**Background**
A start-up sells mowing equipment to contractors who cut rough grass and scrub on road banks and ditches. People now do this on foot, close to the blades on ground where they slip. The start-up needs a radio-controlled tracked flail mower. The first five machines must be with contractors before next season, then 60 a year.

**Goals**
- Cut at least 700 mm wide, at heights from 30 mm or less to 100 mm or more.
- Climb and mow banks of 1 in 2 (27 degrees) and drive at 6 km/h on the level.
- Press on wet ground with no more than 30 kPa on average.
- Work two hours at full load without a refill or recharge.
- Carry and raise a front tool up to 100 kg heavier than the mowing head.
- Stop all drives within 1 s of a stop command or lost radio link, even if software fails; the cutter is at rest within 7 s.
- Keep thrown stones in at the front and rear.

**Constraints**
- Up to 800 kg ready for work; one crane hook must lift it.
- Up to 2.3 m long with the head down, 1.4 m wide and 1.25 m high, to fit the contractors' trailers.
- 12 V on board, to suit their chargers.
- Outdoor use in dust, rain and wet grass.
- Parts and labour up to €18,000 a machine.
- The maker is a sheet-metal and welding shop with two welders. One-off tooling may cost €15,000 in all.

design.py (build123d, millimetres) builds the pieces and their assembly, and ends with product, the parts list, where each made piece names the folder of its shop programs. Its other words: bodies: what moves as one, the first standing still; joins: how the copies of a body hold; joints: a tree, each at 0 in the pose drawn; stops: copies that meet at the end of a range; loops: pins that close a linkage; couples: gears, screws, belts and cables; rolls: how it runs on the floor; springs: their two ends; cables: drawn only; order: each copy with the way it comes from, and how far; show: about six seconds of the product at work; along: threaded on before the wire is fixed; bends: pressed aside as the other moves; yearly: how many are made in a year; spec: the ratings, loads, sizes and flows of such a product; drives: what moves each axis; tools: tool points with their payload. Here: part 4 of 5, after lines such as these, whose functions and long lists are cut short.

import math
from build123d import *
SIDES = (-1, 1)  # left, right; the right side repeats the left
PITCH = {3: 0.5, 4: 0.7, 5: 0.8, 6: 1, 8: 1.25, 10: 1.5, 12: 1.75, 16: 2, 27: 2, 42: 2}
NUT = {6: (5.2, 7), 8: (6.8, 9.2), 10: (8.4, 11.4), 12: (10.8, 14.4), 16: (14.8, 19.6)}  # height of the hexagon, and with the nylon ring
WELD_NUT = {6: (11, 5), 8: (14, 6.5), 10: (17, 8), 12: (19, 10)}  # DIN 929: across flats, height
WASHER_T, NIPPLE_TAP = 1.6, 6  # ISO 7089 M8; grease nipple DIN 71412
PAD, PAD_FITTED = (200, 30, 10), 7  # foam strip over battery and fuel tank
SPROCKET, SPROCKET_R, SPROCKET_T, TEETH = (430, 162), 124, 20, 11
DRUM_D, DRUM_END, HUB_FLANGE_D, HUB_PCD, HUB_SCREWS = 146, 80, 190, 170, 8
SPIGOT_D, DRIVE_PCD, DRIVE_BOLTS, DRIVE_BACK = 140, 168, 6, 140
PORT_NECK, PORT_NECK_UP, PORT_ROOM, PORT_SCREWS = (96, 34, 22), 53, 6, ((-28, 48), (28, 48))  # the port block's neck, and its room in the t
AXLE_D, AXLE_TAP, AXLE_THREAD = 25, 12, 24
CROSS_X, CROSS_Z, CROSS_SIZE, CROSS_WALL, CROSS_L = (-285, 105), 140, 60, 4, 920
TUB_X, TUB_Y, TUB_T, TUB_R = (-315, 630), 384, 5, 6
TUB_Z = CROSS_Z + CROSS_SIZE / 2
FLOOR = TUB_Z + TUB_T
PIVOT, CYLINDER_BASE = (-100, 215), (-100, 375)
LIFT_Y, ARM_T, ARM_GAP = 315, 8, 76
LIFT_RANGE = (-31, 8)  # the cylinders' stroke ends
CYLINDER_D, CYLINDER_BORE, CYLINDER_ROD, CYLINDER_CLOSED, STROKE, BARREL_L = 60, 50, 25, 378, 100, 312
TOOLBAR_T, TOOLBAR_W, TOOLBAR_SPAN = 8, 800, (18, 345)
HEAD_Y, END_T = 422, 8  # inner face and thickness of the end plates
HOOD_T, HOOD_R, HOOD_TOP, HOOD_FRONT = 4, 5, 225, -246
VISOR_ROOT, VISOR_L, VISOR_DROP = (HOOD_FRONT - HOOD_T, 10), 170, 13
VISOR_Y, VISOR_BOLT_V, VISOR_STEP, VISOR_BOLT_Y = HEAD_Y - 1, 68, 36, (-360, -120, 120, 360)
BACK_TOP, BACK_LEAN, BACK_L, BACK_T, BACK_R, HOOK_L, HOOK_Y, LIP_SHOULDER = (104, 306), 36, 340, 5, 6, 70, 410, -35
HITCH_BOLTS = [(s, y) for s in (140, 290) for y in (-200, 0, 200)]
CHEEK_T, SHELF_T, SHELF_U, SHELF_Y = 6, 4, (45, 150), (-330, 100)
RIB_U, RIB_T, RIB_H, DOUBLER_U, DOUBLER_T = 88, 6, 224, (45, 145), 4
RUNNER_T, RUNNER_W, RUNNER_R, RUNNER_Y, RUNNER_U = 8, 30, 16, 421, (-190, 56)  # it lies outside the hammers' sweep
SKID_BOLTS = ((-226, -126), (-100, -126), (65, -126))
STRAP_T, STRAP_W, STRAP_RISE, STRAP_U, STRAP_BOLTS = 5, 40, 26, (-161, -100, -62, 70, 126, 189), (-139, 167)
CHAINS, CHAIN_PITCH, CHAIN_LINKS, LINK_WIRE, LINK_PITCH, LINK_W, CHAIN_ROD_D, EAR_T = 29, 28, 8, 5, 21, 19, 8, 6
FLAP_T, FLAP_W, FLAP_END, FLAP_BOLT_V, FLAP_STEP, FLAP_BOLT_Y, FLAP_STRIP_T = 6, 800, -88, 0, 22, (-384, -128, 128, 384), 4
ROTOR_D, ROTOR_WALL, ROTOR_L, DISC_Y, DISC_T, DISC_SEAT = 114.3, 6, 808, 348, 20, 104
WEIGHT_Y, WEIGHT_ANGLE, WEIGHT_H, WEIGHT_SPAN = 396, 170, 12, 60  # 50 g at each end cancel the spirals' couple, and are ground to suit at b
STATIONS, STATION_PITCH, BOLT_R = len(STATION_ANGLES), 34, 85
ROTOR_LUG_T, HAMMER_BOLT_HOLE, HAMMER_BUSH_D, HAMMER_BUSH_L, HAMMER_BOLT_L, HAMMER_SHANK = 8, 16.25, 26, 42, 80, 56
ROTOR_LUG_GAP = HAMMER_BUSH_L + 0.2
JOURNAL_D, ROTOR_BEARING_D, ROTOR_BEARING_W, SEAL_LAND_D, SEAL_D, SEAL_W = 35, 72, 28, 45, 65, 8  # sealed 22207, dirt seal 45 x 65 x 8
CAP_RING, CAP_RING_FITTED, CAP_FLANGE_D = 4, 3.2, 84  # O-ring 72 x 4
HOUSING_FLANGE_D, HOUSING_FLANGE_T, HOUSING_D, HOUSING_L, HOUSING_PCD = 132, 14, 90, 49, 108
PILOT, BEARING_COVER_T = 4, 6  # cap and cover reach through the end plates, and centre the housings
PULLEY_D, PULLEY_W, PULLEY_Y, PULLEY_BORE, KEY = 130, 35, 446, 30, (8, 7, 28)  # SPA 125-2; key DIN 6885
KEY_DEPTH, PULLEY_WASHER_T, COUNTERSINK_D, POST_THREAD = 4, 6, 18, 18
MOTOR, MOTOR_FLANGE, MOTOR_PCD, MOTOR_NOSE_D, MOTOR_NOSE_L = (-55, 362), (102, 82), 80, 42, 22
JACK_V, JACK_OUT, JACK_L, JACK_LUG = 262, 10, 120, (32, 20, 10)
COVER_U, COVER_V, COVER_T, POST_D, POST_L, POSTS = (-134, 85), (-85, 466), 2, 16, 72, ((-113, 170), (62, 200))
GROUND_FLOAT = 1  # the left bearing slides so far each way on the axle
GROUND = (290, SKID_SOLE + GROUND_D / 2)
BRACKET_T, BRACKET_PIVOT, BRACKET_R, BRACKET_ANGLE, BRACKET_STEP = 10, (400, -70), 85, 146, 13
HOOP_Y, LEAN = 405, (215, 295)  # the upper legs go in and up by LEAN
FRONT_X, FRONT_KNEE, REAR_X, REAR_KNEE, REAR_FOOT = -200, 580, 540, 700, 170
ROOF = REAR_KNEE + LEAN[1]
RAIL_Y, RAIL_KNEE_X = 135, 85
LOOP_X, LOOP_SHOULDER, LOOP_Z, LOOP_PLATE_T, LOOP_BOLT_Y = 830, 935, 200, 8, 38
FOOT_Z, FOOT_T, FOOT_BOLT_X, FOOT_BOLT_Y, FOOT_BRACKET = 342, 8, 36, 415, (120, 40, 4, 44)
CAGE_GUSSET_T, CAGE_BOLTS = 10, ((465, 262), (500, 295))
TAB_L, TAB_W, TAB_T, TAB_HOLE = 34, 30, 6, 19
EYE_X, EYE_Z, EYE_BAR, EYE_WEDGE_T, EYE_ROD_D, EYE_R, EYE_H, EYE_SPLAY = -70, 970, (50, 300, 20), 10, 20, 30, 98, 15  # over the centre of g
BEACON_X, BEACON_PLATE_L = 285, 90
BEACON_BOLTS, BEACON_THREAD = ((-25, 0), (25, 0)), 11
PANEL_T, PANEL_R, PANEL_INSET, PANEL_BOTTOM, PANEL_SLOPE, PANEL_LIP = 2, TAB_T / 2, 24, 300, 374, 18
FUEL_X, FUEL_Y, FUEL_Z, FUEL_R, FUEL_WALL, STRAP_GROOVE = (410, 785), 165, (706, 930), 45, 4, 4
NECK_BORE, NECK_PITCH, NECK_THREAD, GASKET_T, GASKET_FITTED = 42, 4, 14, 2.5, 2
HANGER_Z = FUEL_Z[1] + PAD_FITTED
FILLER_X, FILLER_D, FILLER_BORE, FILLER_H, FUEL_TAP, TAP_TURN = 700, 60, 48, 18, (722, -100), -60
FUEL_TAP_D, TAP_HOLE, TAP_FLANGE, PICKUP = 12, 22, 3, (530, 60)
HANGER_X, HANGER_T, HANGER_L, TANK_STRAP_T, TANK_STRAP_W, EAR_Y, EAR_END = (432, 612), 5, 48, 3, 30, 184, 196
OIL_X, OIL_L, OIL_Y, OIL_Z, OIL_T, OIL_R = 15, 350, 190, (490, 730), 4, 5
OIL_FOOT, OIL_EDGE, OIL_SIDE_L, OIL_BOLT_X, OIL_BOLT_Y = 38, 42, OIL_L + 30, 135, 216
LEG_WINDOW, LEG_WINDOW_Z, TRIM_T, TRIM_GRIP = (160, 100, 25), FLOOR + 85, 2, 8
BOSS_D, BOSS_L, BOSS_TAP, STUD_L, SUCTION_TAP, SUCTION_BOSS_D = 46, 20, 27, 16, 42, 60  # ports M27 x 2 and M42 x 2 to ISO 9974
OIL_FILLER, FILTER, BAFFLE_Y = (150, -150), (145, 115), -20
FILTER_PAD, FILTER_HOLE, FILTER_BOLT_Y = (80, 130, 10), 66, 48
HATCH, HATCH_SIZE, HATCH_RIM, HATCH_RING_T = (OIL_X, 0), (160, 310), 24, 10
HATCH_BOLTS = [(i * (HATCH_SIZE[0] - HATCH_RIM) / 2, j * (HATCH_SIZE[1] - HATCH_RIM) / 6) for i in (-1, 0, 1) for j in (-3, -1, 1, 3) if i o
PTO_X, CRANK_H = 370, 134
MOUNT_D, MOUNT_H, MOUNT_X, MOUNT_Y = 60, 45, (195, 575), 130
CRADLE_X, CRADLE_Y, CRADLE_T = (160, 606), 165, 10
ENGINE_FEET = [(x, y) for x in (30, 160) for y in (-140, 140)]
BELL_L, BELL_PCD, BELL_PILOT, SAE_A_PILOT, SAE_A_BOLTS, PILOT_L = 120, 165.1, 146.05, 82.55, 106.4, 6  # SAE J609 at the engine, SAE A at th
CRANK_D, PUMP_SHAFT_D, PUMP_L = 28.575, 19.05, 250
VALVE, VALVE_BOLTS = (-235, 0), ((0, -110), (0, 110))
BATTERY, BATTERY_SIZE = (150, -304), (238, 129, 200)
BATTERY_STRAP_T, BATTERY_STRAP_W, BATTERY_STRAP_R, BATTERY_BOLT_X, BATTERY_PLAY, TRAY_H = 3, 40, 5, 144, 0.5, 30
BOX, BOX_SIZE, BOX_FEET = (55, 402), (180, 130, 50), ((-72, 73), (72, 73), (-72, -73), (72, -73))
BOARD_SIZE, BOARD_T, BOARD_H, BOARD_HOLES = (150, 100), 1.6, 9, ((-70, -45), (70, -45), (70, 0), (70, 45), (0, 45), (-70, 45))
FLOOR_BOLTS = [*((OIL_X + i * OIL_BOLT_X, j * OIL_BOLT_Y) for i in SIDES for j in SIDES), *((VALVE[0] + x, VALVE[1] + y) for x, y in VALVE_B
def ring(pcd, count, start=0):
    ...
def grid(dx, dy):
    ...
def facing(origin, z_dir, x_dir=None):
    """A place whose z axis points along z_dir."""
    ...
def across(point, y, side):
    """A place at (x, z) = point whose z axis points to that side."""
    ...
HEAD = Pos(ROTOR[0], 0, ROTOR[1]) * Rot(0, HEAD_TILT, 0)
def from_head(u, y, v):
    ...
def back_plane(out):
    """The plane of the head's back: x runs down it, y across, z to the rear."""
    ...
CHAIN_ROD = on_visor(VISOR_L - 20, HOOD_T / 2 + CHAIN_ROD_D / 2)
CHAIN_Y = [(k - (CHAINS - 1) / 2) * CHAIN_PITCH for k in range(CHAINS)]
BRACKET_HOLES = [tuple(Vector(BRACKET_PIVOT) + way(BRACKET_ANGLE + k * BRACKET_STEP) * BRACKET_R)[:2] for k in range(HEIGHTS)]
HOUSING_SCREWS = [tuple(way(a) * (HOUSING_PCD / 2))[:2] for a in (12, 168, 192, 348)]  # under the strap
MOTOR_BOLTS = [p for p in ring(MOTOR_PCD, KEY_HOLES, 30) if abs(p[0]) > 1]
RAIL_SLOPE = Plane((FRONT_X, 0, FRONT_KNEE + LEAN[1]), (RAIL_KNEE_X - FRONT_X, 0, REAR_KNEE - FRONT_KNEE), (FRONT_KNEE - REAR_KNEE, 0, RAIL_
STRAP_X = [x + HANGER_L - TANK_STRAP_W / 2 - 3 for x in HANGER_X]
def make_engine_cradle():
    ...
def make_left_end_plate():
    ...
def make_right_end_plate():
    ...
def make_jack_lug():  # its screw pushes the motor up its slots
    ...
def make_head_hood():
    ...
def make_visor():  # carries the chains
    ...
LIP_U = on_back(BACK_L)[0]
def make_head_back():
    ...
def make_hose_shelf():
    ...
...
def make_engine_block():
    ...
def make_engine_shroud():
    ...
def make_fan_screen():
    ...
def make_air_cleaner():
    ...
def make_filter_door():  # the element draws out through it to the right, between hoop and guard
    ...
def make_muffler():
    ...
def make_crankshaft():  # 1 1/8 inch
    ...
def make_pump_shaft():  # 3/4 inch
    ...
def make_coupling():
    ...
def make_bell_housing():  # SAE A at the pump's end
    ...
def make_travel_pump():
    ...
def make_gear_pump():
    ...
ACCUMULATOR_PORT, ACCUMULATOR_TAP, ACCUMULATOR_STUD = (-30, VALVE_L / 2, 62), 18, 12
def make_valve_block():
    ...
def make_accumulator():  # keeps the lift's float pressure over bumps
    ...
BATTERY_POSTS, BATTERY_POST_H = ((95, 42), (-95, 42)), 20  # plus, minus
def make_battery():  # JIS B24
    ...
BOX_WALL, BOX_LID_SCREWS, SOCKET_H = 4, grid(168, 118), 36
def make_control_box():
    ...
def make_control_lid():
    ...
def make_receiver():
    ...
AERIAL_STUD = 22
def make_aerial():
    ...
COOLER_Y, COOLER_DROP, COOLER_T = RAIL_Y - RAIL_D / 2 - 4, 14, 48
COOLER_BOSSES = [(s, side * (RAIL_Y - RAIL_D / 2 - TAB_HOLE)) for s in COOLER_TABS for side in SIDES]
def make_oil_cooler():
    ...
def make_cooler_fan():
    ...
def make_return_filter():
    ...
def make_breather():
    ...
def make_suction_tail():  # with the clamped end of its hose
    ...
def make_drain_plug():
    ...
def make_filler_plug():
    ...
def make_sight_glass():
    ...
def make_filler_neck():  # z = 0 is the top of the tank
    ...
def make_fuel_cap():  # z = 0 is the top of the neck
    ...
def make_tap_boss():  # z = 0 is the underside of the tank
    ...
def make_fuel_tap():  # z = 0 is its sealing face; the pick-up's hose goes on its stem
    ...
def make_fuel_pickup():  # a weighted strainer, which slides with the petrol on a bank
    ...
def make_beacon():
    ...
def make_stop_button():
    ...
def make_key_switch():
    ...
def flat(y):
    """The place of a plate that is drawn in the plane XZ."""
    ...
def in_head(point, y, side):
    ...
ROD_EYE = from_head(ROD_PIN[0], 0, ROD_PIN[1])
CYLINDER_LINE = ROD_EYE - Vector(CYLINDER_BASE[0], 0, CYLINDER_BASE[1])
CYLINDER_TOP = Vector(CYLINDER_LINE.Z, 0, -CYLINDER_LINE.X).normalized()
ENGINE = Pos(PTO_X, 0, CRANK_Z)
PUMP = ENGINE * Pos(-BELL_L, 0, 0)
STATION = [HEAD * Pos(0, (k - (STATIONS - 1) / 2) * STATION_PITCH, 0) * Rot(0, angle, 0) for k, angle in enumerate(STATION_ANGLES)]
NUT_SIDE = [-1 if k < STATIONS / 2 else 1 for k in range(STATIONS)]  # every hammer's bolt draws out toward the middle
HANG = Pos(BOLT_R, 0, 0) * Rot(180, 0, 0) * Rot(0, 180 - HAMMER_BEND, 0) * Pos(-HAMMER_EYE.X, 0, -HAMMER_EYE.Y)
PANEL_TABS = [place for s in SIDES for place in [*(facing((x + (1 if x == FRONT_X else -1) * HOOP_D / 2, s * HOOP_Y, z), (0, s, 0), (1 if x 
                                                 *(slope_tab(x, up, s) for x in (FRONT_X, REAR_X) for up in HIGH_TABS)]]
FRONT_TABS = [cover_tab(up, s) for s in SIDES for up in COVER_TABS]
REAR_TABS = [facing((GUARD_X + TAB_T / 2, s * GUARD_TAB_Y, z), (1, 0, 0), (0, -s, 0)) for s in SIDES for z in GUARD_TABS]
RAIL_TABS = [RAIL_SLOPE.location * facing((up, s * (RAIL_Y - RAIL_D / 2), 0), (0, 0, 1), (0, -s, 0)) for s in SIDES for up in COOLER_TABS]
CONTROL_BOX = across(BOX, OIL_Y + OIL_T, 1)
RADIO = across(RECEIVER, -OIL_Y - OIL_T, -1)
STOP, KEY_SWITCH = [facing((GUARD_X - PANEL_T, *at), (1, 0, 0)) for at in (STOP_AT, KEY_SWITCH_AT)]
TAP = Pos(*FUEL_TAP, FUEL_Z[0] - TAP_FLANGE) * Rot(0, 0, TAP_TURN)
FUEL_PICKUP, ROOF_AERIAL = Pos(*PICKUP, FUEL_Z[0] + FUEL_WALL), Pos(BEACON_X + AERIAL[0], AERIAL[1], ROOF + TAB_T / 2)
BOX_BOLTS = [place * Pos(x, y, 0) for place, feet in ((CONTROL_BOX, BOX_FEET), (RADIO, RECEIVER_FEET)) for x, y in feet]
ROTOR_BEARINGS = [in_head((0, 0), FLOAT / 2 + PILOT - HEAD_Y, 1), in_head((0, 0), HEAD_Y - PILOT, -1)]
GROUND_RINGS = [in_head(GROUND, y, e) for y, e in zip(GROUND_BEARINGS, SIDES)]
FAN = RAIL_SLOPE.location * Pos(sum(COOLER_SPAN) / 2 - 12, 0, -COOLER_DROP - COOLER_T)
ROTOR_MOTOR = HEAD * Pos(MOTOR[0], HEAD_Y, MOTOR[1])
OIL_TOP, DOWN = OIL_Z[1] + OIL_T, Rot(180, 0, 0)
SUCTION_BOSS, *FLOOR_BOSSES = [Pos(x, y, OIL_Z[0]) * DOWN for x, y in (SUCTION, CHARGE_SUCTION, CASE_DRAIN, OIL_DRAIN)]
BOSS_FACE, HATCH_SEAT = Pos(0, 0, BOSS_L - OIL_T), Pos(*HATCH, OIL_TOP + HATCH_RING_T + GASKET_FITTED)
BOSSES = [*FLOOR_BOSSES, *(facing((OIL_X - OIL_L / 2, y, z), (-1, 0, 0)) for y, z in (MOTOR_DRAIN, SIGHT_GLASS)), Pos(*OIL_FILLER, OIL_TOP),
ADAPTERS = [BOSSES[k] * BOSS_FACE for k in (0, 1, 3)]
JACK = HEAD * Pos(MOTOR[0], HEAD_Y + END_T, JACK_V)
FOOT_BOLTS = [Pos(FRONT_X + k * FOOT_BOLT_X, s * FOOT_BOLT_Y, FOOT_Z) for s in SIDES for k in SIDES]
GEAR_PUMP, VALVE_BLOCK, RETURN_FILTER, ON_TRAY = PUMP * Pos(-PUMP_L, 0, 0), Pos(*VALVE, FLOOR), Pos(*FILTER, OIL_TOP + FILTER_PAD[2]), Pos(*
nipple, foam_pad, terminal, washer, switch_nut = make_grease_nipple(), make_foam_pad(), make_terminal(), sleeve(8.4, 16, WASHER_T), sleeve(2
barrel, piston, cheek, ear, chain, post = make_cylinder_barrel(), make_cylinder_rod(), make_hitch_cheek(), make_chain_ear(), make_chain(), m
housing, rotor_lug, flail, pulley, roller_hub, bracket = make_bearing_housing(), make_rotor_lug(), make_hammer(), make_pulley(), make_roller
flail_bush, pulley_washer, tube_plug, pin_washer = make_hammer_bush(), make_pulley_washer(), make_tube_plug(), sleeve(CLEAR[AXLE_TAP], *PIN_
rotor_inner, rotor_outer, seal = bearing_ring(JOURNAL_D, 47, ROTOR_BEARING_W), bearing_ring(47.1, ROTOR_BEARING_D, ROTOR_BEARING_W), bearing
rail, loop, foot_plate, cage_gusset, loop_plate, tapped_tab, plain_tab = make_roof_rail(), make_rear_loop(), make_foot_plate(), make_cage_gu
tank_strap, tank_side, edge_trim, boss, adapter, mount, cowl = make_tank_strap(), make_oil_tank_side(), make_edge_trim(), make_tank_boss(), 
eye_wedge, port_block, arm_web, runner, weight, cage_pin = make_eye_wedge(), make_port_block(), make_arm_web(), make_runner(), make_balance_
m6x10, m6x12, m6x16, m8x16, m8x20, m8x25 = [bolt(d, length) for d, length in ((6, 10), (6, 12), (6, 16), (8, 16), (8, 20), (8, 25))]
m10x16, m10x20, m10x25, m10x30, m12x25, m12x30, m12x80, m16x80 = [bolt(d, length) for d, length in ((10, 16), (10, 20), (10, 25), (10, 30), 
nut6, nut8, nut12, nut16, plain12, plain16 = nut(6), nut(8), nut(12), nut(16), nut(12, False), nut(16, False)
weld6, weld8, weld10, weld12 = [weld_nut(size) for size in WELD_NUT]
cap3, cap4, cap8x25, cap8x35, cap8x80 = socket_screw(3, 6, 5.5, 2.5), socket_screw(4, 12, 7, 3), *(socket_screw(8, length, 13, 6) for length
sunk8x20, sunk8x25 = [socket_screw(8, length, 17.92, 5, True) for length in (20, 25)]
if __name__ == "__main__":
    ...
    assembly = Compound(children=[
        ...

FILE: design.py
        *[facing(ROD_EYE + Vector(0, s * LIFT_Y, 0), CYLINDER_LINE, tuple(CYLINDER_TOP)) * piston for s in SIDES],  # Cylinder rod
        HEAD * flat(-HEAD_Y - END_T / 2) * make_left_end_plate(),  # Left end plate-1
        HEAD * flat(HEAD_Y + END_T / 2) * make_right_end_plate(),  # Right end plate-1
        HEAD * make_head_hood(),  # Head hood-1
        HEAD * make_head_back(),  # Head back-1
        *[HEAD * flat(s * (HOOK_Y - CHEEK_T / 2)) * cheek for s in SIDES],  # Hitch cheek
        HEAD * Pos(sum(SHELF_U) / 2, sum(SHELF_Y) / 2, BACK_TOP[1] + BACK_T / 2) * make_hose_shelf(),  # Hose shelf-1
        HEAD * Pos(sum(DOUBLER_U) / 2, 0, HOOD_TOP + HOOD_T / 2) * make_hood_doubler(),  # Hood doubler-1
        HEAD * Pos(RIB_U, HEAD_Y, HOOD_TOP + HOOD_T / 2 + DOUBLER_T) * make_tower_rib(),  # Tower rib-1
        *[HEAD * back_plane(BACK_T / 2 + TOOLBAR_T).location * Pos(down, y) * m12x25 for down, y in HITCH_BOLTS],  # Hitch bolt
        *[HEAD * back_plane(-BACK_T / 2).location * Pos(down, y) * DOWN * weld12 for down, y in HITCH_BOLTS],  # Hitch nut
        HEAD * make_visor(),  # Visor-1
        *[HEAD * facing((VISOR_ROOT[0] - HOOD_T / 2, y, VISOR_BOLT_V), (-1, 0, 0)) * m8x20 for y in VISOR_BOLT_Y],  # Visor bolt
        *[HEAD * facing((HOOD_FRONT + HOOD_T / 2, y, VISOR_BOLT_V), (1, 0, 0)) * nut8 for y in VISOR_BOLT_Y],  # Visor nut
        *[HEAD * Pos(CHAIN_ROD[0], s * (VISOR_Y + EAR_T / 2), CHAIN_ROD[1]) * Rot(0, -VISOR_DROP, 0) * ear for s in SIDES],  # Chain ear
        in_head(CHAIN_ROD, 440, 1) * threaded_rod(CHAIN_ROD_D, 880),  # Chain rod-1
        *[in_head(CHAIN_ROD, s * (VISOR_Y + EAR_T), s) * nut8 for s in SIDES],  # Chain nut
        *[Pos(from_head(CHAIN_ROD[0], y, CHAIN_ROD[1])) * chain for y in CHAIN_Y],  # Chain
        HEAD * make_left_skid(),  # Left skid-1
        HEAD * make_right_skid(),  # Right skid-1
        *[HEAD * flat(s * RUNNER_Y) * runner for s in SIDES],  # Runner
        *[in_head(p, s * (HEAD_Y + END_T), s) * m10x20 for s in SIDES for p in SKID_BOLTS],  # Skid bolt
        HEAD * flat(-HEAD_Y - END_T) * make_bearing_strap(),  # Bearing strap-1
        *[in_head((u, 0), -HEAD_Y - END_T - STRAP_T, -1) * m8x16 for u in STRAP_BOLTS],  # Strap bolt
        in_head((0, 0), -HEAD_Y, -1) * make_bearing_cap(),  # Bearing cap-1
        in_head((0, 0), -HEAD_Y - END_T - CAP_RING_FITTED / 2, -1) * make_cap_ring(),  # Cap ring-1
        in_head((0, 0), HEAD_Y - PILOT - ROTOR_BEARING_W, -1) * make_locating_ring(),  # Locating ring-1
        *[in_head((0, 0), s * HEAD_Y, -s) * housing for s in SIDES],  # Bearing housing
        *[in_head(p, -HEAD_Y - END_T, -1) * sunk8x20 for p in HOUSING_SCREWS],  # Housing screw
        in_head((0, 0), HEAD_Y, 1) * make_bearing_cover(),  # Bearing cover-1
        *[in_head(p, HEAD_Y + END_T + BEARING_COVER_T, 1) * sunk8x25 for p in HOUSING_SCREWS],  # Cover screw
        *[place * rotor_inner for place in ROTOR_BEARINGS],  # Rotor inner ring
        *[place * rotor_outer for place in ROTOR_BEARINGS],  # Rotor outer ring
        *[in_head((0, 0), s * (HEAD_Y - HOUSING_L), s) * seal for s in SIDES],  # Rotor seal
        in_head((0, 0), 0, 1) * make_rotor_tube(),  # Rotor tube-1
        in_head((0, 0), -DISC_Y, -1) * make_idle_stub(),  # Idle stub-1
        in_head((0, 0), DISC_Y, 1) * make_drive_stub(),  # Drive stub-1
        *[place * flat(e * (ROTOR_LUG_GAP + ROTOR_LUG_T) / 2) * rotor_lug for place in STATION for e in SIDES],  # Rotor lug
        *[HEAD * flat(s * WEIGHT_Y) * Rot(0, WEIGHT_ANGLE + 90 - 90 * s, 0) * weight for s in SIDES],  # Balance weight
        *[place * HANG * flail for place in STATION],  # Hammer
        *[place * across((BOLT_R, 0), 0, 1) * flail_bush for place in STATION],  # Hammer bush
        *[place * across((BOLT_R, 0), -s * (ROTOR_LUG_GAP / 2 + ROTOR_LUG_T), -s) * m16x80 for place, s in zip(STATION, NUT_SIDE)],  # Hammer bolt
        *[place * across((BOLT_R, 0), s * (ROTOR_LUG_GAP / 2 + ROTOR_LUG_T), s) * nut16 for place, s in zip(STATION, NUT_SIDE)],  # Hammer nut
        in_head((0, 0), HEAD_Y - PILOT, 1) * make_pulley_spacer(),  # Pulley spacer-1
        in_head((0, 0), DISC_Y + KEY_Z, 1) * Pos(PULLEY_BORE / 2 - KEY_DEPTH, 0, 0) * make_key(),  # Key-1
        *[in_head(p, PULLEY_Y, 1) * pulley for p in ((0, 0), MOTOR)],  # Pulley
        *[in_head(p, PULLEY_Y + PULLEY_W, 1) * pulley_washer for p in ((0, 0), MOTOR)],  # Pulley washer
        *[in_head(p, PULLEY_Y + PULLEY_W + PULLEY_WASHER_T, 1) * m12x25 for p in ((0, 0), MOTOR)],  # Pulley bolt
        HEAD * flat(PULLEY_Y) * make_belt(),  # Belt-1
        ROTOR_MOTOR * make_rotor_motor(),  # Rotor motor-1
        in_head(MOTOR, HEAD_Y, 1) * make_motor_shaft(),  # Motor shaft-1
        *[ROTOR_MOTOR * across(p, END_T, 1) * washer for p in MOTOR_BOLTS],  # Motor washer
        *[ROTOR_MOTOR * across(p, END_T + WASHER_T, 1) * cap8x25 for p in MOTOR_BOLTS],  # Motor bolt
        JACK * make_jack_lug(),  # Jack lug-1
        JACK * Pos(0, JACK_OUT, MOTOR[1] - MOTOR_NOSE_D / 2 - JACK_V - JACK_L) * DOWN * bolt(8, JACK_L),  # Jack screw-1
        JACK * Pos(0, JACK_OUT, 0) * DOWN * nut(8, False),  # Jack nut-1
        *[in_head(p, HEAD_Y + END_T, 1) * post for p in POSTS],  # Cover post
        HEAD * flat(HEAD_Y + END_T + POST_L) * make_belt_cover(),  # Belt cover-1
        *[in_head(p, HEAD_Y + END_T + POST_L + COVER_T, 1) * m8x16 for p in POSTS],  # Cover bolt
        in_head(GROUND, GROUND_FLOAT / 2, 1) * make_roller_tube(),  # Roller tube-1
        *[place * roller_hub for place in GROUND_RINGS],  # Roller hub
        in_head(GROUND, 0, 1) * make_roller_axle(),  # Roller axle-1
        *[HEAD * flat(s * (GROUND_END - BRACKET_T / 2)) * bracket for s in SIDES],  # Roller bracket
        *[in_head(GROUND, s * GROUND_END, s) * m12x25 for s in SIDES],  # Roller bolt
        *[in_head(p, s * (HEAD_Y + END_T), s) * m10x20 for s in SIDES for p in (BRACKET_PIVOT, BRACKET_HOLES[0])],  # Bracket bolt
        HEAD * Pos(LIP_U + BACK_T / 2, 0, 0) * make_rear_flap(),  # Rear flap-1
        HEAD * Pos(LIP_U + BACK_T / 2 + FLAP_T, 0, 0) * make_flap_strip(),  # Flap strip-1
        *[HEAD * facing((LIP_U + BACK_T / 2 + FLAP_T + FLAP_STRIP_T, y, FLAP_BOLT_V), (1, 0, 0)) * m8x25 for y in FLAP_BOLT_Y],  # Flap bolt
        *[HEAD * facing((LIP_U - BACK_T / 2, y, FLAP_BOLT_V), (-1, 0, 0)) * nut8 for y in FLAP_BOLT_Y],  # Flap nut
        Pos(FRONT_X, 0, 0) * make_front_hoop(),  # Front hoop-1
        Pos(REAR_X, 0, 0) * make_rear_hoop(),  # Rear hoop-1
        *[Pos(REAR_X, s * HOOP_Y, REAR_FOOT) * tube_plug for s in SIDES],  # Tube plug
        *[flat(s * RAIL_Y) * rail for s in SIDES],  # Roof rail
        *[flat(s * RAIL_Y) * loop for s in SIDES],  # Rear loop
        *[flat(s * RAIL_Y) * eye_wedge for s in SIDES],  # Eye wedge
        Pos(EYE_X, 0, EYE_Z) * make_eye_bar(),  # Eye bar-1
        Pos(EYE_X, 0, EYE_Z) * make_lifting_eye(),  # Lifting eye-1
        Pos(BEACON_X, 0, ROOF) * make_beacon_plate(),  # Beacon plate-1
        Pos(BEACON_X, 0, ROOF + TAB_T / 2) * make_beacon(),  # Beacon-1
        *[Pos(BEACON_X + x, y, ROOF - TAB_T / 2) * DOWN * m6x16 for x, y in BEACON_BOLTS],  # Beacon bolt
        ROOF_AERIAL * make_aerial(),  # Aerial-1
        ROOF_AERIAL * Pos(0, 0, -TAB_T) * DOWN * plain12,  # Aerial nut-1
        *[Pos(FRONT_X, s * HOOP_Y, FOOT_Z) * Rot(0, 0, 90 - 90 * s) * foot_plate for s in SIDES],  # Foot plate
        *[place * Pos(0, 0, FOOT_T) * m10x25 for place in FOOT_BOLTS],  # Foot bolt
        *[place * Pos(0, 0, -FOOT_BRACKET[2]) * DOWN * weld10 for place in FOOT_BOLTS],  # Foot nut
        *[flat(s * (TUB_Y + CAGE_GUSSET_T / 2)) * cage_gusset for s in SIDES],  # Cage gusset
        *[across(p, s * (TUB_Y - TUB_T), -s) * m10x16 for s in SIDES for p in CAGE_BOLTS],  # Gusset bolt
        *[Pos(TUB_X[1], s * RAIL_Y, LOOP_Z) * loop_plate for s in SIDES],  # Loop plate
        *[facing((TUB_X[1] + LOOP_PLATE_T, s * RAIL_Y + k * LOOP_BOLT_Y, LOOP_Z), (1, 0, 0)) * m10x20 for s in SIDES for k in SIDES],  # Loop bolt
        *[place * tapped_tab for place in PANEL_TABS + FRONT_TABS],  # Tapped tab
        *[place * plain_tab for place in REAR_TABS + RAIL_TABS],  # Plain tab
        make_left_panel(),  # Left panel-1
        make_right_panel(),  # Right panel-1
        Pos(FRONT_X - TAB_T / 2, 0, 0) * make_front_cover(),  # Front cover-1
        *[place * Pos(TAB_HOLE, 0, TAB_T / 2 + PANEL_T) * m6x10 for place in PANEL_TABS + FRONT_TABS],  # Panel bolt
        make_rear_guard(),  # Rear guard-1
        *[place * Pos(TAB_HOLE, 0, TAB_T / 2) * m6x16 for place in REAR_TABS],  # Guard bolt
        *[place * Pos(TAB_HOLE, 0, -TAB_T / 2 - PANEL_T) * DOWN * nut6 for place in REAR_TABS],  # Guard nut
        STOP * Pos(0, 0, PANEL_T) * make_stop_button(),  # Stop button-1
        KEY_SWITCH * Pos(0, 0, PANEL_T) * make_key_switch(),  # Key switch-1
        *[place * DOWN * switch_nut for place in (STOP, KEY_SWITCH)],  # Switch nut
        RAIL_SLOPE.location * make_oil_cooler(),  # Oil cooler-1
        FAN * make_cooler_fan(),  # Cooler fan-1
        *[place * Pos(TAB_HOLE, 0, TAB_T / 2) * m6x16 for place in RAIL_TABS],  # Cooler bolt
        Pos(HANGER_X[0], 0, HANGER_Z) * make_front_hanger(),  # Front hanger-1
        Pos(HANGER_X[1], 0, HANGER_Z) * make_rear_hanger(),  # Rear hanger-1
        make_fuel_tank(),  # Fuel tank-1
        Pos(FILLER_X, 0, FUEL_Z[1]) * make_filler_neck(),  # Filler neck-1
        Pos(FILLER_X, 0, FUEL_Z[1] + FILLER_H) * make_fuel_cap(),  # Fuel cap-1
        Pos(FILLER_X, 0, FUEL_Z[1] + FILLER_H + GASKET_FITTED - GASKET_T) * sleeve(NECK_BORE, FILLER_D, GASKET_T),  # Cap gasket-1

        *[place * foam_pad for place in (*(Pos(x, 0, HANGER_Z) * Rot(0, 0, 90) for x in STRAP_X), ON_TRAY * Pos(0, 0, BATTERY_SIZE[2] + PAD_FITTED))],  # Foam pad
        Pos(*FUEL_TAP, FUEL_Z[0]) * make_tap_boss(),  # Tap boss-1
        TAP * make_fuel_tap(),  # Fuel tap-1
        FUEL_PICKUP * make_fuel_pickup(),  # Fuel pickup-1
        *[Pos(x, 0, 0) * tank_strap for x in STRAP_X],  # Tank strap
        *[Pos(x, s * EAR_Y, HANGER_Z + HANGER_T) * m8x20 for x in STRAP_X for s in SIDES],  # Hanger bolt
        *[Pos(x, s * EAR_Y, HANGER_Z - TANK_STRAP_T) * DOWN * nut8 for x in STRAP_X for s in SIDES],  # Hanger nut
        Pos(0, 0, FLOOR + MOUNT_H) * make_engine_cradle(),  # Engine cradle-1
        *[Pos(x, s * MOUNT_Y, FLOOR + MOUNT_H / 2) * mount for x in MOUNT_X for s in SIDES],  # Engine mount
        *[Pos(x, s * MOUNT_Y, FLOOR + MOUNT_H + CRADLE_T) * m10x25 for x in MOUNT_X for s in SIDES],  # Cradle bolt
        *[Pos(x, s * MOUNT_Y, TUB_Z) * DOWN * m10x20 for x in MOUNT_X for s in SIDES],  # Mount bolt
        *[Pos(PTO_X + x, y, FLOOR + MOUNT_H) * DOWN * m10x30 for x, y in ENGINE_FEET],  # Engine bolt
        ENGINE * make_engine_block(),  # Engine block-1
        ENGINE * make_engine_shroud(),  # Engine shroud-1
        ENGINE * Pos(SHROUD_END, 0, 0) * make_fan_screen(),  # Fan screen-1
        *[ENGINE * flat(s * (SHROUD_Y + 6)) * cowl for s in SIDES],  # Engine cowl
        ENGINE * make_air_cleaner(),  # Air cleaner-1
        ENGINE * make_filter_door(),  # Filter door-1
        ENGINE * make_muffler(),  # Muffler-1
        ENGINE * make_crankshaft(),  # Crankshaft-1
        ENGINE * make_coupling(),  # Coupling-1
        ENGINE * facing((0, 0, 0), (-1, 0, 0)) * make_bell_housing(),  # Bell housing-1
        *[ENGINE * facing((-12, y, z), (-1, 0, 0)) * m8x25 for y, z in ring(BELL_PCD, 4, 45)],  # Bell bolt
        PUMP * make_travel_pump(),  # Travel pump-1
        PUMP * make_pump_shaft(),  # Pump shaft-1
        GEAR_PUMP * make_gear_pump(),  # Gear pump-1
        *[PUMP * facing((x - 13, s * SAE_A_BOLTS / 2, 0), (-1, 0, 0)) * m10x30 for x in (0, -PUMP_L) for s in SIDES],  # Pump bolt
        Pos(OIL_X, 0, 0) * make_oil_tank_shell(),  # Oil tank shell-1
        *[Pos(OIL_X, s * OIL_Y, 0) * Rot(0, 0, 90 - 90 * s) * tank_side for s in SIDES],  # Oil tank side
        *[Pos(OIL_X, s * (OIL_Y + OIL_T / 2), LEG_WINDOW_Z) * edge_trim for s in SIDES],  # Edge trim
        Pos(OIL_X, BAFFLE_Y, OIL_Z[0] + OIL_T) * make_oil_tank_baffle(),  # Oil tank baffle-1
        Pos(OIL_X, 0, OIL_Z[1]) * make_oil_tank_lid(),  # Oil tank lid-1
        Pos(*FILTER, OIL_TOP) * make_filter_pad(),  # Filter pad-1
        Pos(*HATCH, OIL_TOP) * make_hatch_ring(),  # Hatch ring-1
        HATCH_SEAT * Pos(0, 0, -GASKET_T) * make_hatch_gasket(),  # Hatch gasket-1
        HATCH_SEAT * make_hatch_cover(),  # Hatch cover-1
        *[HATCH_SEAT * Pos(x, y, OIL_T) * m6x12 for x, y in HATCH_BOLTS],  # Hatch bolt
        *[place * boss for place in BOSSES],  # Tank boss
        *[place * adapter for place in ADAPTERS],  # Hose adapter
        SUCTION_BOSS * weld_boss(SUCTION_BOSS_D, SUCTION_TAP),  # Suction boss-1
        SUCTION_BOSS * BOSS_FACE * make_suction_tail(),  # Suction tail-1
        BOSSES[2] * BOSS_FACE * make_drain_plug(),  # Drain plug-1
        BOSSES[4] * BOSS_FACE * make_sight_glass(),  # Sight glass-1
        BOSSES[5] * BOSS_FACE * make_filler_plug(),  # Filler plug-1
        BOSSES[6] * BOSS_FACE * make_breather(),  # Breather-1
        RETURN_FILTER * make_return_filter(),  # Return filter-1
        *[RETURN_FILTER * Pos(0, s * FILTER_BOLT_Y, 8) * m8x16 for s in SIDES],  # Filter bolt
        *[Pos(OIL_X + x, y, FLOOR + OIL_T) * m8x20 for x, y in grid(2 * OIL_BOLT_X, 2 * OIL_BOLT_Y)],  # Tank bolt
        VALVE_BLOCK * make_valve_block(),  # Valve block-1
        *[Pos(VALVE[0] + x, VALVE[1] + y, FLOOR + 8) * m8x25 for x, y in VALVE_BOLTS],  # Valve bolt
        VALVE_BLOCK * facing(ACCUMULATOR_PORT, (0, 1, 0)) * make_accumulator(),  # Accumulator-1
        Pos(*BATTERY, FLOOR) * make_battery_tray(),  # Battery tray-1
        ON_TRAY * make_battery(),  # Battery-1
        ON_TRAY * Pos(*BATTERY_POSTS[0], BATTERY_SIZE[2]) * terminal,  # Plus terminal-1
        ON_TRAY * Pos(*BATTERY_POSTS[1], BATTERY_SIZE[2]) * terminal,  # Minus terminal-1
        ON_TRAY * make_battery_strap(),  # Battery strap-1
        *[ON_TRAY * Pos(s * BATTERY_BOLT_X, 0, BATTERY_STRAP_T) * m8x20 for s in SIDES],  # Battery bolt
        CONTROL_BOX * make_control_box(),  # Control box-1
        CONTROL_BOX * Pos(0, 0, BOARD_H) * make_control_board(),  # Control board-1
        *[CONTROL_BOX * Pos(x, y, BOARD_H + BOARD_T) * cap3 for x, y in BOARD_HOLES],  # Board screw
        CONTROL_BOX * Pos(0, 0, BOX_SIZE[2]) * make_control_lid(),  # Control lid-1
        *[CONTROL_BOX * Pos(x, y, BOX_SIZE[2] + 4) * cap4 for x, y in BOX_LID_SCREWS],  # Lid screw
        RADIO * make_receiver(),  # Receiver-1
        *[place * Pos(0, 0, BOX_WALL) * m6x16 for place in BOX_BOLTS],  # Box bolt
        *[place * Pos(0, 0, -OIL_T) * DOWN * weld6 for place in BOX_BOLTS],  # Box nut
    ])


# ---------------------------------------------------------------- the product

RED, GREY, PALE, BLACK, ZINC = "#a51a1c paint", "#9aa0a2 paint", "#c4c7c8 paint", "#1d1d1f paint", "zinc steel"
S235, S355, C45, FREE, BRONZE = "mild steel S235", "structural steel S355", "steel C45", "free-cutting steel 11SMnPb30", "phosphor bronze"
X, Y, Z = Vector(1, 0, 0), Vector(0, 1, 0), Vector(0, 0, 1)
U, V, BEHIND = (HEAD * Pos(X)).position - HEAD.position, (HEAD * Pos(Z)).position - HEAD.position, Plane(HEAD * back_plane(0).location).z_dir
HAND = {0: "left", 1: "right"}


def made(material, finish, *names):
    return {name: {"folder": name.lower().replace(" ", "_"), "material": material, "finish": finish} for name in names}


def standard(size, *names):
    return {name: {"bought": size} for name in names}


def unit(name, finish, grams, material="steel", *threads, **more):
    return {"bought": name, "finish": finish, "material": material, "grams": grams, **({"threads": list(threads)} if threads else {}), **more}


def thread(d, start, end, male=False, pitch=None):
    return {"male": male, "d": d, "pitch": pitch or PITCH[d], "from": list(start), "to": list(end)}


def welded_nut(size, finish, grams):
    return unit(f"weld nut DIN 929 M{size}", finish, grams, "steel", thread(size, (0, 0, 0), (0, 0, WELD_NUT[size][1])))


def some(name, *numbers):
    return [f"{name}-{n}" for n in numbers]


def first(name, count):
    return some(name, *range(1, count + 1))


def share(name, k, count):
    """The k-th set of count copies."""
    return some(name, *range(k * count + 1, (k + 1) * count + 1))


def joined(how, one, *others):
    return [[one, other, how] for other in others]


def put(copies, direction=None, travel=0, **more):
    return {"put": [copies] if isinstance(copies, str) else list(copies), **({"from": list(direction), "travel": travel} if direction is not None else {}), **more}


def group(name, *steps):
    return {"group": name, "steps": list(steps)}


def from_both_ends(copies, travel):
    """Copies that are listed left end, right end, left end and so on."""
    return [put(copies[k::2], Y * side, travel) for k, side in enumerate(SIDES)]


def from_both_sides(copies, travel):
    """Copies that are listed left side first."""
    return [put(half, Y * side, travel) for side, half in zip(SIDES, (copies[:len(copies) // 2], copies[len(copies) // 2:]))]


def hinge(name, on, at, axis=Y, **more):
    return {"name": name, "type": "hinge", "on": on, "moves": name, "at": list(at), "axis": list(axis), **more}


ENGINE_UNIT = ("air-cooled V-twin petrol engine 688 cm3, 18 kW at 3600 rpm, with electronic governor (1400 to 3600 rpm by a PWM input), automatic choke, side-opening air cleaner, "
               "shielded muffler, 12 V starter, charging coil, pulse fuel pump, fuel solenoid and oil switch")
TRAVEL_UNIT = "hydraulic travel motor 160 cm3/rev, 600 Nm, with planetary reducer and a spring brake with its own release port"
PUMP_UNIT = "tandem variable piston pump 2 x 7 cm3, 280 bar, with charge pump and its filter, relief valves, four 12 V 1.2 A proportional coils and a brake release valve 12 V 1.2 A"
MOTOR_UNIT = "hydraulic gear motor 12 cm3, 250 bar on both ports, with outrigger bearing"
CYLINDER_UNIT = "double-acting hydraulic cylinder 50/25 x 100, 200 bar, with hose-burst valve and a ball valve that locks its rod side"
VALVE_UNIT = ("hydraulic valve block 50 L/min with reliefs at 210 and 140 bar, a rotor valve that unloads the pump and shuts the motor's return against a brake valve at 120 bar, "
              "an anti-cavitation valve from its tank gallery to the motor's inlet, leak-free raise and lower valves, a back-pressure valve at 16 bar that the lift's pump idles over and the lower valve opens to, and three 12 V 1.5 A coils")
COOLER_UNIT, BOX_UNIT = "oil cooler 4 kW with bypass valve, fan 12 V 60 W, insulated-return temperature switch and a four-pole plug", "die-cast enclosure IP66 180 x 130 x 54 with ten sealed sockets, each keyed differently, and their plugs"
WHEEL_BEARING = "sealed ball bearing 6204-2RS, 20 x 47 x 14"
ROTOR_BEARING, STOP_UNIT = "sealed spherical roller bearing BS2-2207-2RS, 35 x 72 x 28", "emergency stop button 22 mm, 12 V 6 A, latching, with two opening contacts and a keyed plug"
CAP_UNIT, SWITCH_THREAD = "vented screw cap 60 x 4 with roll-over valve and gasket", thread(22, (0, 0, 0), (0, 0, -18), True, 1.5)
STUD_THREAD = thread(BOSS_TAP, (0, 0, 0), (0, 0, -STUD_L), True)

# Bolts are class 8.8, zinc plated; those of sprockets, port blocks, hammers and bearing housings 10.9. Each one that has no lock nut or jam nut goes in with medium threadlocker.
pieces = {
    **made(S235, GREY, "Tub", "Tub end", "Cross tube", "Pivot lug", "Foot bracket", "Stringer", "Beam end", "Guide tube", "Guide gusset", "Fork bar", "Fork bridge", "Rocker",
           "Engine cradle", "Oil tank shell", "Oil tank side", "Oil tank lid", "Filter pad", "Hatch ring", "Hatch cover"),
    **made(S235, "steel", "Oil tank baffle"),
    **made(S355, GREY, "Track beam", "Motor plate", "Rod lug", "Track stub", "Fork slider", "Rocker tube", "Toolbar", "Outer arm", "Inner arm", "Arm web", "Pivot tube", "Tank boss"),
    **made(C45, GREY, "Track roller", "Idler"),
    **made("wear steel 450 HB", GREY, "Sprocket"),
    **made(C45, ZINC, "Long axle", "Short axle", "Roller axle", "Bearing housing"), **made(C45, "steel", "Rocker pin", "Pivot pin", "Rod pin"),
    **made(FREE, ZINC, "Spring sleeve", "Long collar", "Short collar", "Pulley spacer"),
    **made(S235, ZINC, "Pin keeper", "Bearing strap", "Pulley washer", "Locating ring", "Flap strip", "Battery strap", "Battery tray"),
    **made(BRONZE, "bronze", "Rocker bush", "Pivot bush"),
    **made("aluminium 6061-T6", "aluminium", "Bearing cap", "Bearing cover"),
    **made(S235, RED, "Left end plate", "Right end plate", "Head hood", "Visor", "Head back", "Hitch cheek", "Hose shelf", "Hood doubler", "Tower rib", "Chain ear", "Left skid", "Right skid", "Cover post", "Jack lug", "Belt cover", "Roller bracket",
           "Beacon plate", "Foot plate", "Loop plate", "Tapped tab", "Plain tab", "Front hanger", "Rear hanger", "Tank strap"),
    **made(S355, RED, "Front hoop", "Rear hoop", "Rear loop", "Roof rail", "Eye wedge", "Eye bar", "Lifting eye", "Runner"),
    **made("case-hardening steel 16MnCr5", "steel", "Hammer bush"),
    **made(S235, BLACK, "Cage gusset"),
    **made(S355, BLACK, "Rotor tube", "Idle stub", "Drive stub", "Rotor lug", "Balance weight", "Roller tube", "Roller hub"),
    **made("alloy steel 42CrMo4", "blackened steel", "Hammer"),
    **made("steel DC01", PALE, "Left panel", "Right panel", "Front cover", "Rear guard"),
    **made("rubber NR", "black rubber", "Rear flap"), **made("rubber NBR", "black rubber", "Hatch gasket"),
    **made("FR4", "green plastic", "Control board"),
    **made("HDPE", "black plastic", "Fuel tank"),
    **standard("ISO4017 M6x10", "Panel bolt"), **standard("ISO4017 M6x12", "Hatch bolt"), **standard("ISO4017 M6x16", "Guard bolt", "Box bolt", "Cooler bolt", "Beacon bolt"),
    **standard("ISO4017 M8x16", "Keeper bolt", "Cover bolt", "Filter bolt", "Strap bolt"),
    **standard("ISO4017 M8x20", "Hanger bolt", "Tank bolt", "Battery bolt", "Visor bolt"), **standard("ISO4017 M8x25", "Bell bolt", "Valve bolt", "Flap bolt"), **standard("ISO4017 M8x120", "Jack screw"),
    **standard("ISO4017 M10x16", "Gusset bolt"), **standard("ISO4017 M10x20", "Mount bolt", "Skid bolt", "Bracket bolt", "Loop bolt"),
    **standard("ISO4017 M10x25", "Foot bolt", "Cradle bolt"), **standard("ISO4017 M10x30", "Drive bolt", "Engine bolt", "Pump bolt"),
    **standard("ISO4017 M12x25", "Beam bolt", "Bogie bolt", "Pulley bolt", "Roller bolt", "Hitch bolt", "Pin bolt"), **standard("ISO4017 M12x30", "Idler bolt", "Clamp bolt"),
    **standard("ISO4017 M12x80", "Stub bolt"), **standard("ISO4762 M8x25", "Motor bolt"), **standard("ISO4762 M8x80", "Port screw"), **standard("ISO10642 M8x25", "Cover screw"),
    **standard("ISO7040 M6", "Guard nut"), **standard("ISO7040 M8", "Chain nut", "Hanger nut", "Flap nut", "Floor nut", "Visor nut"),
    **standard("ISO7040 M12", "Stub nut"), **standard("ISO4032 M8", "Jack nut"), **standard("ISO4032 M16", "Tension nut"), **standard("ISO4032 M12", "Jam nut", "Aerial nut"),
    **standard("ISO7089 M8", "Motor washer"), **standard("ORING 72x4", "Cap ring"),
    **standard("ISO4762 M3x6", "Board screw"), **standard("ISO4762 M4x12", "Lid screw"),
    **standard("ROD M16x600", "Tension rod"), **standard("ROD M8x880", "Chain rod"),
    "Inner ring": unit(WHEEL_BEARING, "steel", 35), "Outer ring": unit(WHEEL_BEARING, "steel", 75),
    "Housing screw": {"bought": "ISO10642 M8x20", "finish": RED}, "Sprocket screw": {"bought": "ISO4762 M8x35", "finish": GREY}, "Arm bolt": {"bought": "ISO4017 M10x16", "finish": "blackened steel"},
    "Hammer bolt": unit("flail bolt M16 x 80, class 10.9, with a plain shank of 56", "blackened steel", 160, "steel", thread(16, (0, 0, -HAMMER_SHANK), (0, 0, -HAMMER_BOLT_L), True)),
    "Hammer nut": unit("lock nut ISO 7040 M16, class 10", ZINC, 38, "steel", thread(16, (0, 0, 0), (0, 0, NUT[16][1]))),
    "Pin washer": unit("large washer DIN 440 13.5 x 44 x 4", ZINC, 43),
    "Cage pin": unit("spring pin ISO 8752 6 x 40", "blackened steel", 6, "spring steel"), "Foot nut": welded_nut(10, GREY, 9),
    "Hitch nut": welded_nut(12, RED, 14), "Clamp nut": welded_nut(12, GREY, 14), "Battery nut": welded_nut(8, GREY, 5), "Box nut": welded_nut(6, GREY, 3),
    "Grease nipple": unit("grease nipple DIN 71412 A M6", ZINC, 3, "steel", thread(NIPPLE_TAP, (0, 0, 0), (0, 0, -NIPPLE_THREAD), True)),
    "Foam pad": unit("self-adhesive closed-cell NBR foam strip 200 x 30 x 10", "black rubber", 8, "foam"),
    "Recoil spring": unit("die spring 32 x 305, ultra strong, 196 N/mm, free length 305", "grey paint", 1100, "spring steel"),
    "Track": unit("rubber track 180 x 72 x 35 with steel cords and cores", "black rubber", 24000, "rubber"),
    "Travel motor": unit(TRAVEL_UNIT, GREY, 13000, "cast iron", *[thread(10, (x, y, DRIVE_SEAT), (x, y, DRIVE_SEAT + DRIVE_FLANGE)) for x, y in ring(DRIVE_PCD, DRIVE_BOLTS)],
                         *[thread(8, (x, y, -DRIVE_BACK), (x, y, PORT_THREAD - DRIVE_BACK)) for x, y in PORT_SCREWS]),
    "Port block": unit("port block for the travel motor, 2 x G1/2 and 2 x G1/4, with O-rings", ZINC, 2700),
    "Travel hub": unit(TRAVEL_UNIT, GREY, 9000, "cast iron", *[thread(8, (x, y, -SPROCKET_T / 2), (x, y, -SPROCKET_T / 2 - 14)) for x, y in ring(HUB_PCD, HUB_SCREWS)]),
    "Cylinder barrel": unit(CYLINDER_UNIT, GREY, 4200), "Cylinder rod": unit(CYLINDER_UNIT, "chrome", 2100),
    "Chain": unit("welded link chain DIN 5685 5 x 21, eight links", "blackened steel", 82),
    "Rotor inner ring": unit(ROTOR_BEARING, "steel", 170), "Rotor outer ring": unit(ROTOR_BEARING, "steel", 350),
    "Rotor seal": unit("shaft seal DIN 3760 45 x 65 x 8", "black rubber", 25, "rubber NBR"),
    "Key": unit("parallel key DIN 6885 A 8 x 7 x 28", "steel", 12),
    "Pulley": unit("V-belt pulley SPA 125-2, bore 30 with keyway, six holes in its web", "blackened steel", 1900, "cast iron"),
    "Belt": unit("banded cogged V-belt 2 x XPA 1120", "black rubber", 310, "rubber"),
    "Rotor motor": unit(MOTOR_UNIT, "aluminium", 4600, "aluminium", *[thread(8, (u, 0, v), (u, -16, v)) for u, v in MOTOR_BOLTS]),
    "Motor shaft": unit(MOTOR_UNIT, "steel", 790, "steel", thread(12, (0, 0, MOTOR_END), (0, 0, MOTOR_END - AXLE_THREAD))),
    "Engine block": unit(ENGINE_UNIT, "#5f6266 paint", 36000, "aluminium", *[thread(8, (0, y, z), (20, y, z)) for y, z in ring(BELL_PCD, 4, 45)],
                         *[thread(10, (x, y, -CRANK_H), (x, y, 22 - CRANK_H)) for x, y in ENGINE_FEET]),
    "Engine shroud": unit(ENGINE_UNIT, "#8e1420 paint", 7000), "Fan screen": unit(ENGINE_UNIT, BLACK, 200), "Engine cowl": unit(ENGINE_UNIT, BLACK, 300),
    "Air cleaner": unit(ENGINE_UNIT, "black plastic", 1200, "PP"), "Filter door": unit(ENGINE_UNIT, "black plastic", 40, "PP"), "Muffler": unit(ENGINE_UNIT, BLACK, 4500), "Crankshaft": unit(ENGINE_UNIT, "steel", 1320),
    "Coupling": unit("jaw coupling size 38, keyed bores 28.575 and 19.05", "blackened steel", 1700),
    "Bell housing": unit("bell housing, SAE J609 pilot 146.05 to SAE A", "aluminium", 1900, "aluminium", *[thread(10, (x, y, BELL_L), (x, y, BELL_L - 18)) for x, y in ring(SAE_A_BOLTS, 2)]),
    "Travel pump": unit(PUMP_UNIT, "#3c4043 paint", 16800, "cast iron", *[thread(10, (-PUMP_L, y, z), (13 - PUMP_L, y, z)) for y, z in ring(SAE_A_BOLTS, 2)]), "Pump shaft": unit(PUMP_UNIT, "steel", 630),
    "Gear pump": unit("double hydraulic gear pump 11 + 2 cm3, 250 bar, SAE A", "aluminium", 4800, "aluminium"),
    "Engine mount": unit("rubber bobbin mount 60 x 45, M10 both ends", "black rubber", 220, "rubber", *[thread(10, (0, 0, s * MOUNT_H / 2), (0, 0, s * (MOUNT_H / 2 - 16))) for s in SIDES]),
    "Valve block": unit(VALVE_UNIT, "aluminium", 7700, "aluminium", thread(ACCUMULATOR_TAP, ACCUMULATOR_PORT, Vector(ACCUMULATOR_PORT) - Y * (ACCUMULATOR_STUD + 2), False, 1.5)),
    "Accumulator": unit("diaphragm accumulator 0.32 L, 210 bar, precharged to 10 bar, M18 x 1.5 with captive seal", BLACK, 1400, "steel", thread(ACCUMULATOR_TAP, (0, 0, 0), (0, 0, -ACCUMULATOR_STUD), True, 1.5)),
    "Oil cooler": unit(COOLER_UNIT, BLACK, 3200, "aluminium", *[thread(6, (x, y, -TAB_T / 2), (x, y, -COOLER_DROP)) for x, y in COOLER_BOSSES]), "Cooler fan": unit(COOLER_UNIT, "black plastic", 1100, "PA6"),
    "Return filter": unit("tank-top return filter 10 micron, 60 L/min, with down pipe", BLACK, 900, "aluminium"),
    "Breather": unit("pressurised breather M27 x 2, 0.3 bar, with splash guard and gasket", "black plastic", 60, "PA6", STUD_THREAD),
    "Filler plug": unit("plug M27 x 2, ISO 9974, with captive seal", ZINC, 135, "steel", STUD_THREAD),
    "Edge trim": unit("clip-on rubber edge trim 8 x 10 for sheet of 4, 477 long", "black rubber", 28, "rubber NBR"),
    "Hose adapter": unit("hose adapter M27 x 2, ISO 9974, with captive seal", ZINC, 110, "steel", STUD_THREAD),
    "Drain plug": unit("magnetic plug M27 x 2, ISO 9974, with captive seal", ZINC, 140, "steel", STUD_THREAD),
    "Sight glass": unit("oil level sight glass M27 x 2, with captive seal", "aluminium", 45, "aluminium", STUD_THREAD),
    "Suction boss": unit("weld-in boss M42 x 2, ISO 9974", GREY, 210, "steel", thread(SUCTION_TAP, (0, 0, -OIL_T), (0, 0, BOSS_L - OIL_T))),
    "Suction tail": unit("hose tail M42 x 2, bore 32, with captive seal and hose clamp", ZINC, 330, "steel", thread(SUCTION_TAP, (0, 0, 0), (0, 0, -STUD_L), True)),
    "Fuel cap": unit(CAP_UNIT, "black plastic", 40, "PA6", thread(FILLER_D, (0, 0, GASKET_FITTED), (0, 0, -NECK_THREAD), False, NECK_PITCH)), "Cap gasket": unit(CAP_UNIT, "black rubber", 4, "rubber NBR"),
    "Filler neck": unit("spin-weld filler neck 60 x 4", "black plastic", 35, "HDPE", thread(FILLER_D, (0, 0, FILLER_H), (0, 0, FILLER_H - NECK_THREAD), True, NECK_PITCH)),
    "Tap boss": unit("spin-weld boss M12", "black plastic", 5, "HDPE", thread(FUEL_TAP_D, (0, 0, -TAP_FLANGE), (0, 0, 10))),
    "Fuel tap": unit("fuel tap M12 with captive seal and anti-siphon valve, which only the pump's suction opens", "brass", 55, "brass", thread(FUEL_TAP_D, (0, 0, 0), (0, 0, TAP_FLANGE + 10), True)),
    "Fuel pickup": unit("weighted fuel pick-up with strainer", "brass", 70, "brass"),
    "Battery": unit("starter battery 12 V 45 Ah, AGM, JIS B24", "black plastic", 13000, "PP"),
    "Plus terminal": unit("battery terminal clamp with cover and a 30 A fuse on its second outlet", "red plastic", 110, "brass"), "Minus terminal": unit("battery terminal clamp with cover", "black plastic", 90, "brass"),
    "Control box": unit(BOX_UNIT, "aluminium", 650, "aluminium", *[thread(3, (x, y, BOARD_H), (x, y, BOARD_H - 7)) for x, y in BOARD_HOLES],
                        *[thread(4, (x, y, BOX_SIZE[2]), (x, y, BOX_SIZE[2] - 12)) for x, y in BOX_LID_SCREWS]),
    "Control lid": unit("lid with gasket for enclosure 180 x 130", "aluminium", 250, "aluminium"),
    "Receiver": unit("radio receiver 2.4 GHz, 12 V 3 W, CAN, with two monitored stop contacts and an aerial socket, IP65", "#e6c81e plastic", 450, "PA6"),
    "Aerial": unit("stub aerial 2.4 GHz, M12 stud, with its coaxial lead", "black plastic", 45, "PA6", thread(12, (0, 0, 0), (0, 0, -AERIAL_STUD), True)),
    "Beacon": unit("LED beacon 12 V 6 W, amber, with cable gland and two M6 brass inserts", "#ffb81c plastic", 160, "PC", *[thread(6, (x, y, 0), (x, y, BEACON_THREAD)) for x, y in BEACON_BOLTS]),
    "Stop button": unit(STOP_UNIT, "red plastic", 35, "PA6", SWITCH_THREAD), "Key switch": unit("key switch 22 mm, 12 V 30 A, IP65, with a keyed plug", "black plastic", 60, "zinc", SWITCH_THREAD),
    "Switch nut": unit("ring nut M22 x 1.5", "black plastic", 2, "PA6", thread(22, (0, 0, 0), (0, 0, 6), False, 1.5)),
    "Tube plug": unit("rubber plug for tube 38 x 2.5", "black rubber", 16, "rubber EPDM"),
}

bodies, joints, joins, stops, couples, loops, springs, bends, drives, order = {"frame": []}, [], [], [], [], [], [], [], [], []

# Chassis: MAG fillet welds, as on all weldments
joins += joined("weld", "Tub-1", "Tub end-1", *first("Cross tube", 2), *first("Pivot lug", 2), *first("Foot bracket", 2), *first("Stringer", 2), *first("Battery nut", 2))
for k in range(len(CROSS_X)):
    joins += joined("weld", f"Cross tube-{k + 1}", *first("Stringer", 2), *first("Clamp nut", 4)[k::2])
for k in HAND:
    joins += joined("weld", f"Foot bracket-{k + 1}", *share("Foot nut", k, 2))
FEET = [step for k, side in enumerate(SIDES) for step in (
    group(f"{HAND[k]} foot", put(f"Foot bracket-{k + 1}"), put(share("Foot nut", k, 2), path=[[0, 0, -10], list(Y * side * 60)])), put(f"@{HAND[k]} foot", Y * side, 120))]
order += [put("Tub-1"), put("Tub end-1", Z, 300), put(first("Cross tube", 2), -Z, 80), put(first("Pivot lug", 2), Z, 300), *FEET,
          put(first("Stringer", 2), -Z, 80), put(first("Battery nut", 2), -Z, 30), *(put(first("Clamp nut", 4)[k::2], -X * end, 30) for k, end in enumerate(SIDES))]

# Lift frame and cylinders
bodies["lift"] = ["Toolbar-1", *first("Outer arm", 2), *first("Inner arm", 2), *first("Arm web", 2), *first("Arm bolt", 2), *first("Pivot tube", 2), *first("Pivot bush", 4), *first("Rod pin", 2),
                  *first("Pin washer", 2), *first("Pin bolt", 2), *some("Pin keeper", 5, 6), *some("Keeper bolt", 5, 6), *first("Grease nipple", 2)]
joints.append(hinge("lift", "frame", (PIVOT[0], 0, PIVOT[1]), range=list(LIFT_RANGE)))
# Both cylinders pull, at 140 bar (175 at the relief's peak) on a lever of 113 at least. The shut lower valve holds the head, which takes 25 to 29 bar.
# Held open, it lets the head float on the back-pressure valve's 16 bar and the accumulator: the roller then bears 1100 to 1300 N, and up to 3400 N only with the engine off.
drives.append({"joint": "lift", "by": ["Cylinder barrel-1", "Cylinder rod-1"], "rated": 4500, "peak": 5600, "speed": 12, "brake": True})
joins += joined("weld", "Toolbar-1", *first("Outer arm", 2), *first("Inner arm", 2), *first("Arm web", 2))
order += [group("lift frame", put("Toolbar-1"), put(first("Inner arm", 2), BEHIND, 100), put(first("Outer arm", 2), BEHIND, 100), *from_both_ends(first("Pivot tube", 2), 220), put(first("Arm web", 2), V, 260),
                *from_both_ends(first("Pivot bush", 4), 60), put(first("Grease nipple", 2), Z, 30), *from_both_ends(first("Arm bolt", 2), 30)),
          put("@lift frame", Z, 500)]
for k, side in enumerate(SIDES):
    hand, n = HAND[k], k + 1
    joins += joined("weld", f"Pivot tube-{n}", f"Outer arm-{n}", f"Inner arm-{n}") + joined("weld", f"Arm web-{n}", f"Outer arm-{n}", f"Inner arm-{n}", f"Pivot tube-{n}") + joined("press", f"Pivot tube-{n}", *share("Pivot bush", k, 2))
    bodies[f"{hand} barrel"], bodies[f"{hand} ram"] = [f"Cylinder barrel-{n}"], [f"Cylinder rod-{n}"]
    base, closed = (CYLINDER_BASE[0], side * LIFT_Y, CYLINDER_BASE[1]), CYLINDER_CLOSED - CYLINDER_LINE.length
    joints += [hinge(f"{hand} barrel", "frame", base), {"name": f"{hand} ram", "type": "slide", "on": f"{hand} barrel", "moves": f"{hand} ram", "at": base, "axis": list(CYLINDER_LINE.normalized()), "range": [closed, closed + STROKE]}]
    stops += [{"joint": f"{hand} ram", "at": end, "between": [f"Cylinder rod-{n}", f"Cylinder barrel-{n}"]} for end in (closed, closed + STROKE)]
    loops.append({"between": [f"{hand} ram", "lift"], "at": list(ROD_EYE + Y * side * LIFT_Y), "axis": list(Y)})
    order += [put([f"Cylinder barrel-{n}", f"Cylinder rod-{n}"], CYLINDER_TOP, 400), put([*share("Pivot pin", k, 2), f"Rod pin-{n}"], -Y * side, 180), put(share("Pin keeper", k, 2), X, 80),
              put(f"Pin keeper-{4 + n}", -V, 40), put([*share("Keeper bolt", k, 2), f"Keeper bolt-{4 + n}"], -Y * side, 40), put(f"Pin washer-{n}", Y * side, 40), put(f"Pin bolt-{n}", Y * side, 40)]

# Engine and pumps
ENGINE_COPIES = ["Engine block-1", "Engine shroud-1", "Fan screen-1", *first("Engine cowl", 2), "Air cleaner-1", "Filter door-1", "Muffler-1", "Crankshaft-1"]
bodies["crankshaft"] = ["Crankshaft-1", "Coupling-1", "Pump shaft-1"]
joints.append(hinge("crankshaft", "frame", ENGINE.position, X))
drives.append({"joint": "crankshaft", "by": ["Engine block-1", "Crankshaft-1"], "rated": 47, "peak": 50, "speed": 3600 * 6})
joins += joined("press", "Coupling-1", "Crankshaft-1", "Pump shaft-1")
order += [group("power pack", put("Engine cradle-1"), put(first("Engine mount", 4), -Z, 60), put(first("Cradle bolt", 4), Z, 40), put(ENGINE_COPIES, Z, 100), put(first("Engine bolt", 4), -Z, 60),
                put("Coupling-1", -X, 320), put("Bell housing-1", -X, 320), put(first("Bell bolt", 4), -X, 140), put(["Travel pump-1", "Pump shaft-1"], -X, 200),
                *(put(f"Pump bolt-{k + 1}", path=[[-32, 0, 0], list(Y * side * 150)]) for k, side in enumerate(SIDES)),
                put("Gear pump-1", -X, 60), *(put(f"Pump bolt-{k + 3}", path=[[-32, 0, 0], list(Y * side * 200)]) for k, side in enumerate(SIDES))),
          put("Valve block-1", Z, 600), put(first("Valve bolt", 2), Z, 200), put("Accumulator-1", path=[[0, 20, 0], [0, 0, 400]]), put("@power pack", Z, 600), put(first("Mount bolt", 4), -Z, 80)]

# Oil tank and electrics
joins += joined("weld", "Oil tank shell-1", *first("Oil tank side", 2), "Oil tank baffle-1", "Oil tank lid-1", *first("Tank boss", 5), "Suction boss-1")
joins += joined("weld", "Oil tank lid-1", *first("Oil tank side", 2), "Tank boss-6", "Filter pad-1", "Hatch ring-1") + joined("weld", "Oil tank side-2", *first("Box nut", 4)) + joined("weld", "Oil tank side-1", *some("Box nut", 5, 6))
joins += joined("weld", "Hatch cover-1", "Tank boss-7") + joined("clamp", "Oil tank side-1", "Edge trim-1") + joined("clamp", "Oil tank side-2", "Edge trim-2")
joins += joined("glue", "Battery strap-1", "Foam pad-3") + joined("clamp", "Battery-1", "Plus terminal-1", "Minus terminal-1")
order += [group("oil tank", put("Oil tank shell-1"), put("Oil tank baffle-1", Z, 250), put([*first("Tank boss", 3), "Suction boss-1"], -Z, 40), *from_both_ends(first("Oil tank side", 2), 60), put("Oil tank lid-1", Z, 40),
                put(some("Tank boss", 4, 5), -X, 40), put(["Tank boss-6", "Filter pad-1", "Hatch ring-1"], Z, 40), put(first("Box nut", 4), -Y, 20), put(some("Box nut", 5, 6), Y, 20),
                put([*first("Hose adapter", 2), "Suction tail-1", "Drain plug-1"], -Z, 40), put(["Hose adapter-3", "Sight glass-1"], -X, 40), put("Filler plug-1", Z, 40), put("Return filter-1", Z, 250), put(first("Filter bolt", 2), Z, 60),
                put("Hatch gasket-1", Z, 30), group("hatch cover", put("Hatch cover-1"), put("Tank boss-7", Z, 30)), put("@hatch cover", Z, 30), put(first("Hatch bolt", len(HATCH_BOLTS)), Z, 30),
                put("Breather-1", Z, 40), *from_both_ends(first("Edge trim", 2), 50)),
          put("@oil tank", Z, 600), put(first("Tank bolt", 4), Z, 40), put(first("Floor nut", len(FLOOR_BOLTS)), -Z, 30), put("Receiver-1", -Y, 100), put(some("Box bolt", 5, 6), -Y, 60),
          put("Battery tray-1", Z, 600), put("Battery-1", Z, 600), group("battery strap", put("Battery strap-1"), put("Foam pad-3", -Z, 220)), put("@battery strap", Z, 600),
          put(first("Battery bolt", 2), Z, 250), put(["Plus terminal-1", "Minus terminal-1"], Z, 40),
          group("control box", put("Control box-1"), put("Control board-1", Y, 70), put(first("Board screw", len(BOARD_HOLES)), Y, 70), put("Control lid-1", Y, 30), put(first("Lid screw", 4), Y, 30)),
          put("@control box", Z, 450), put(first("Box bolt", 4), Y, 70)]
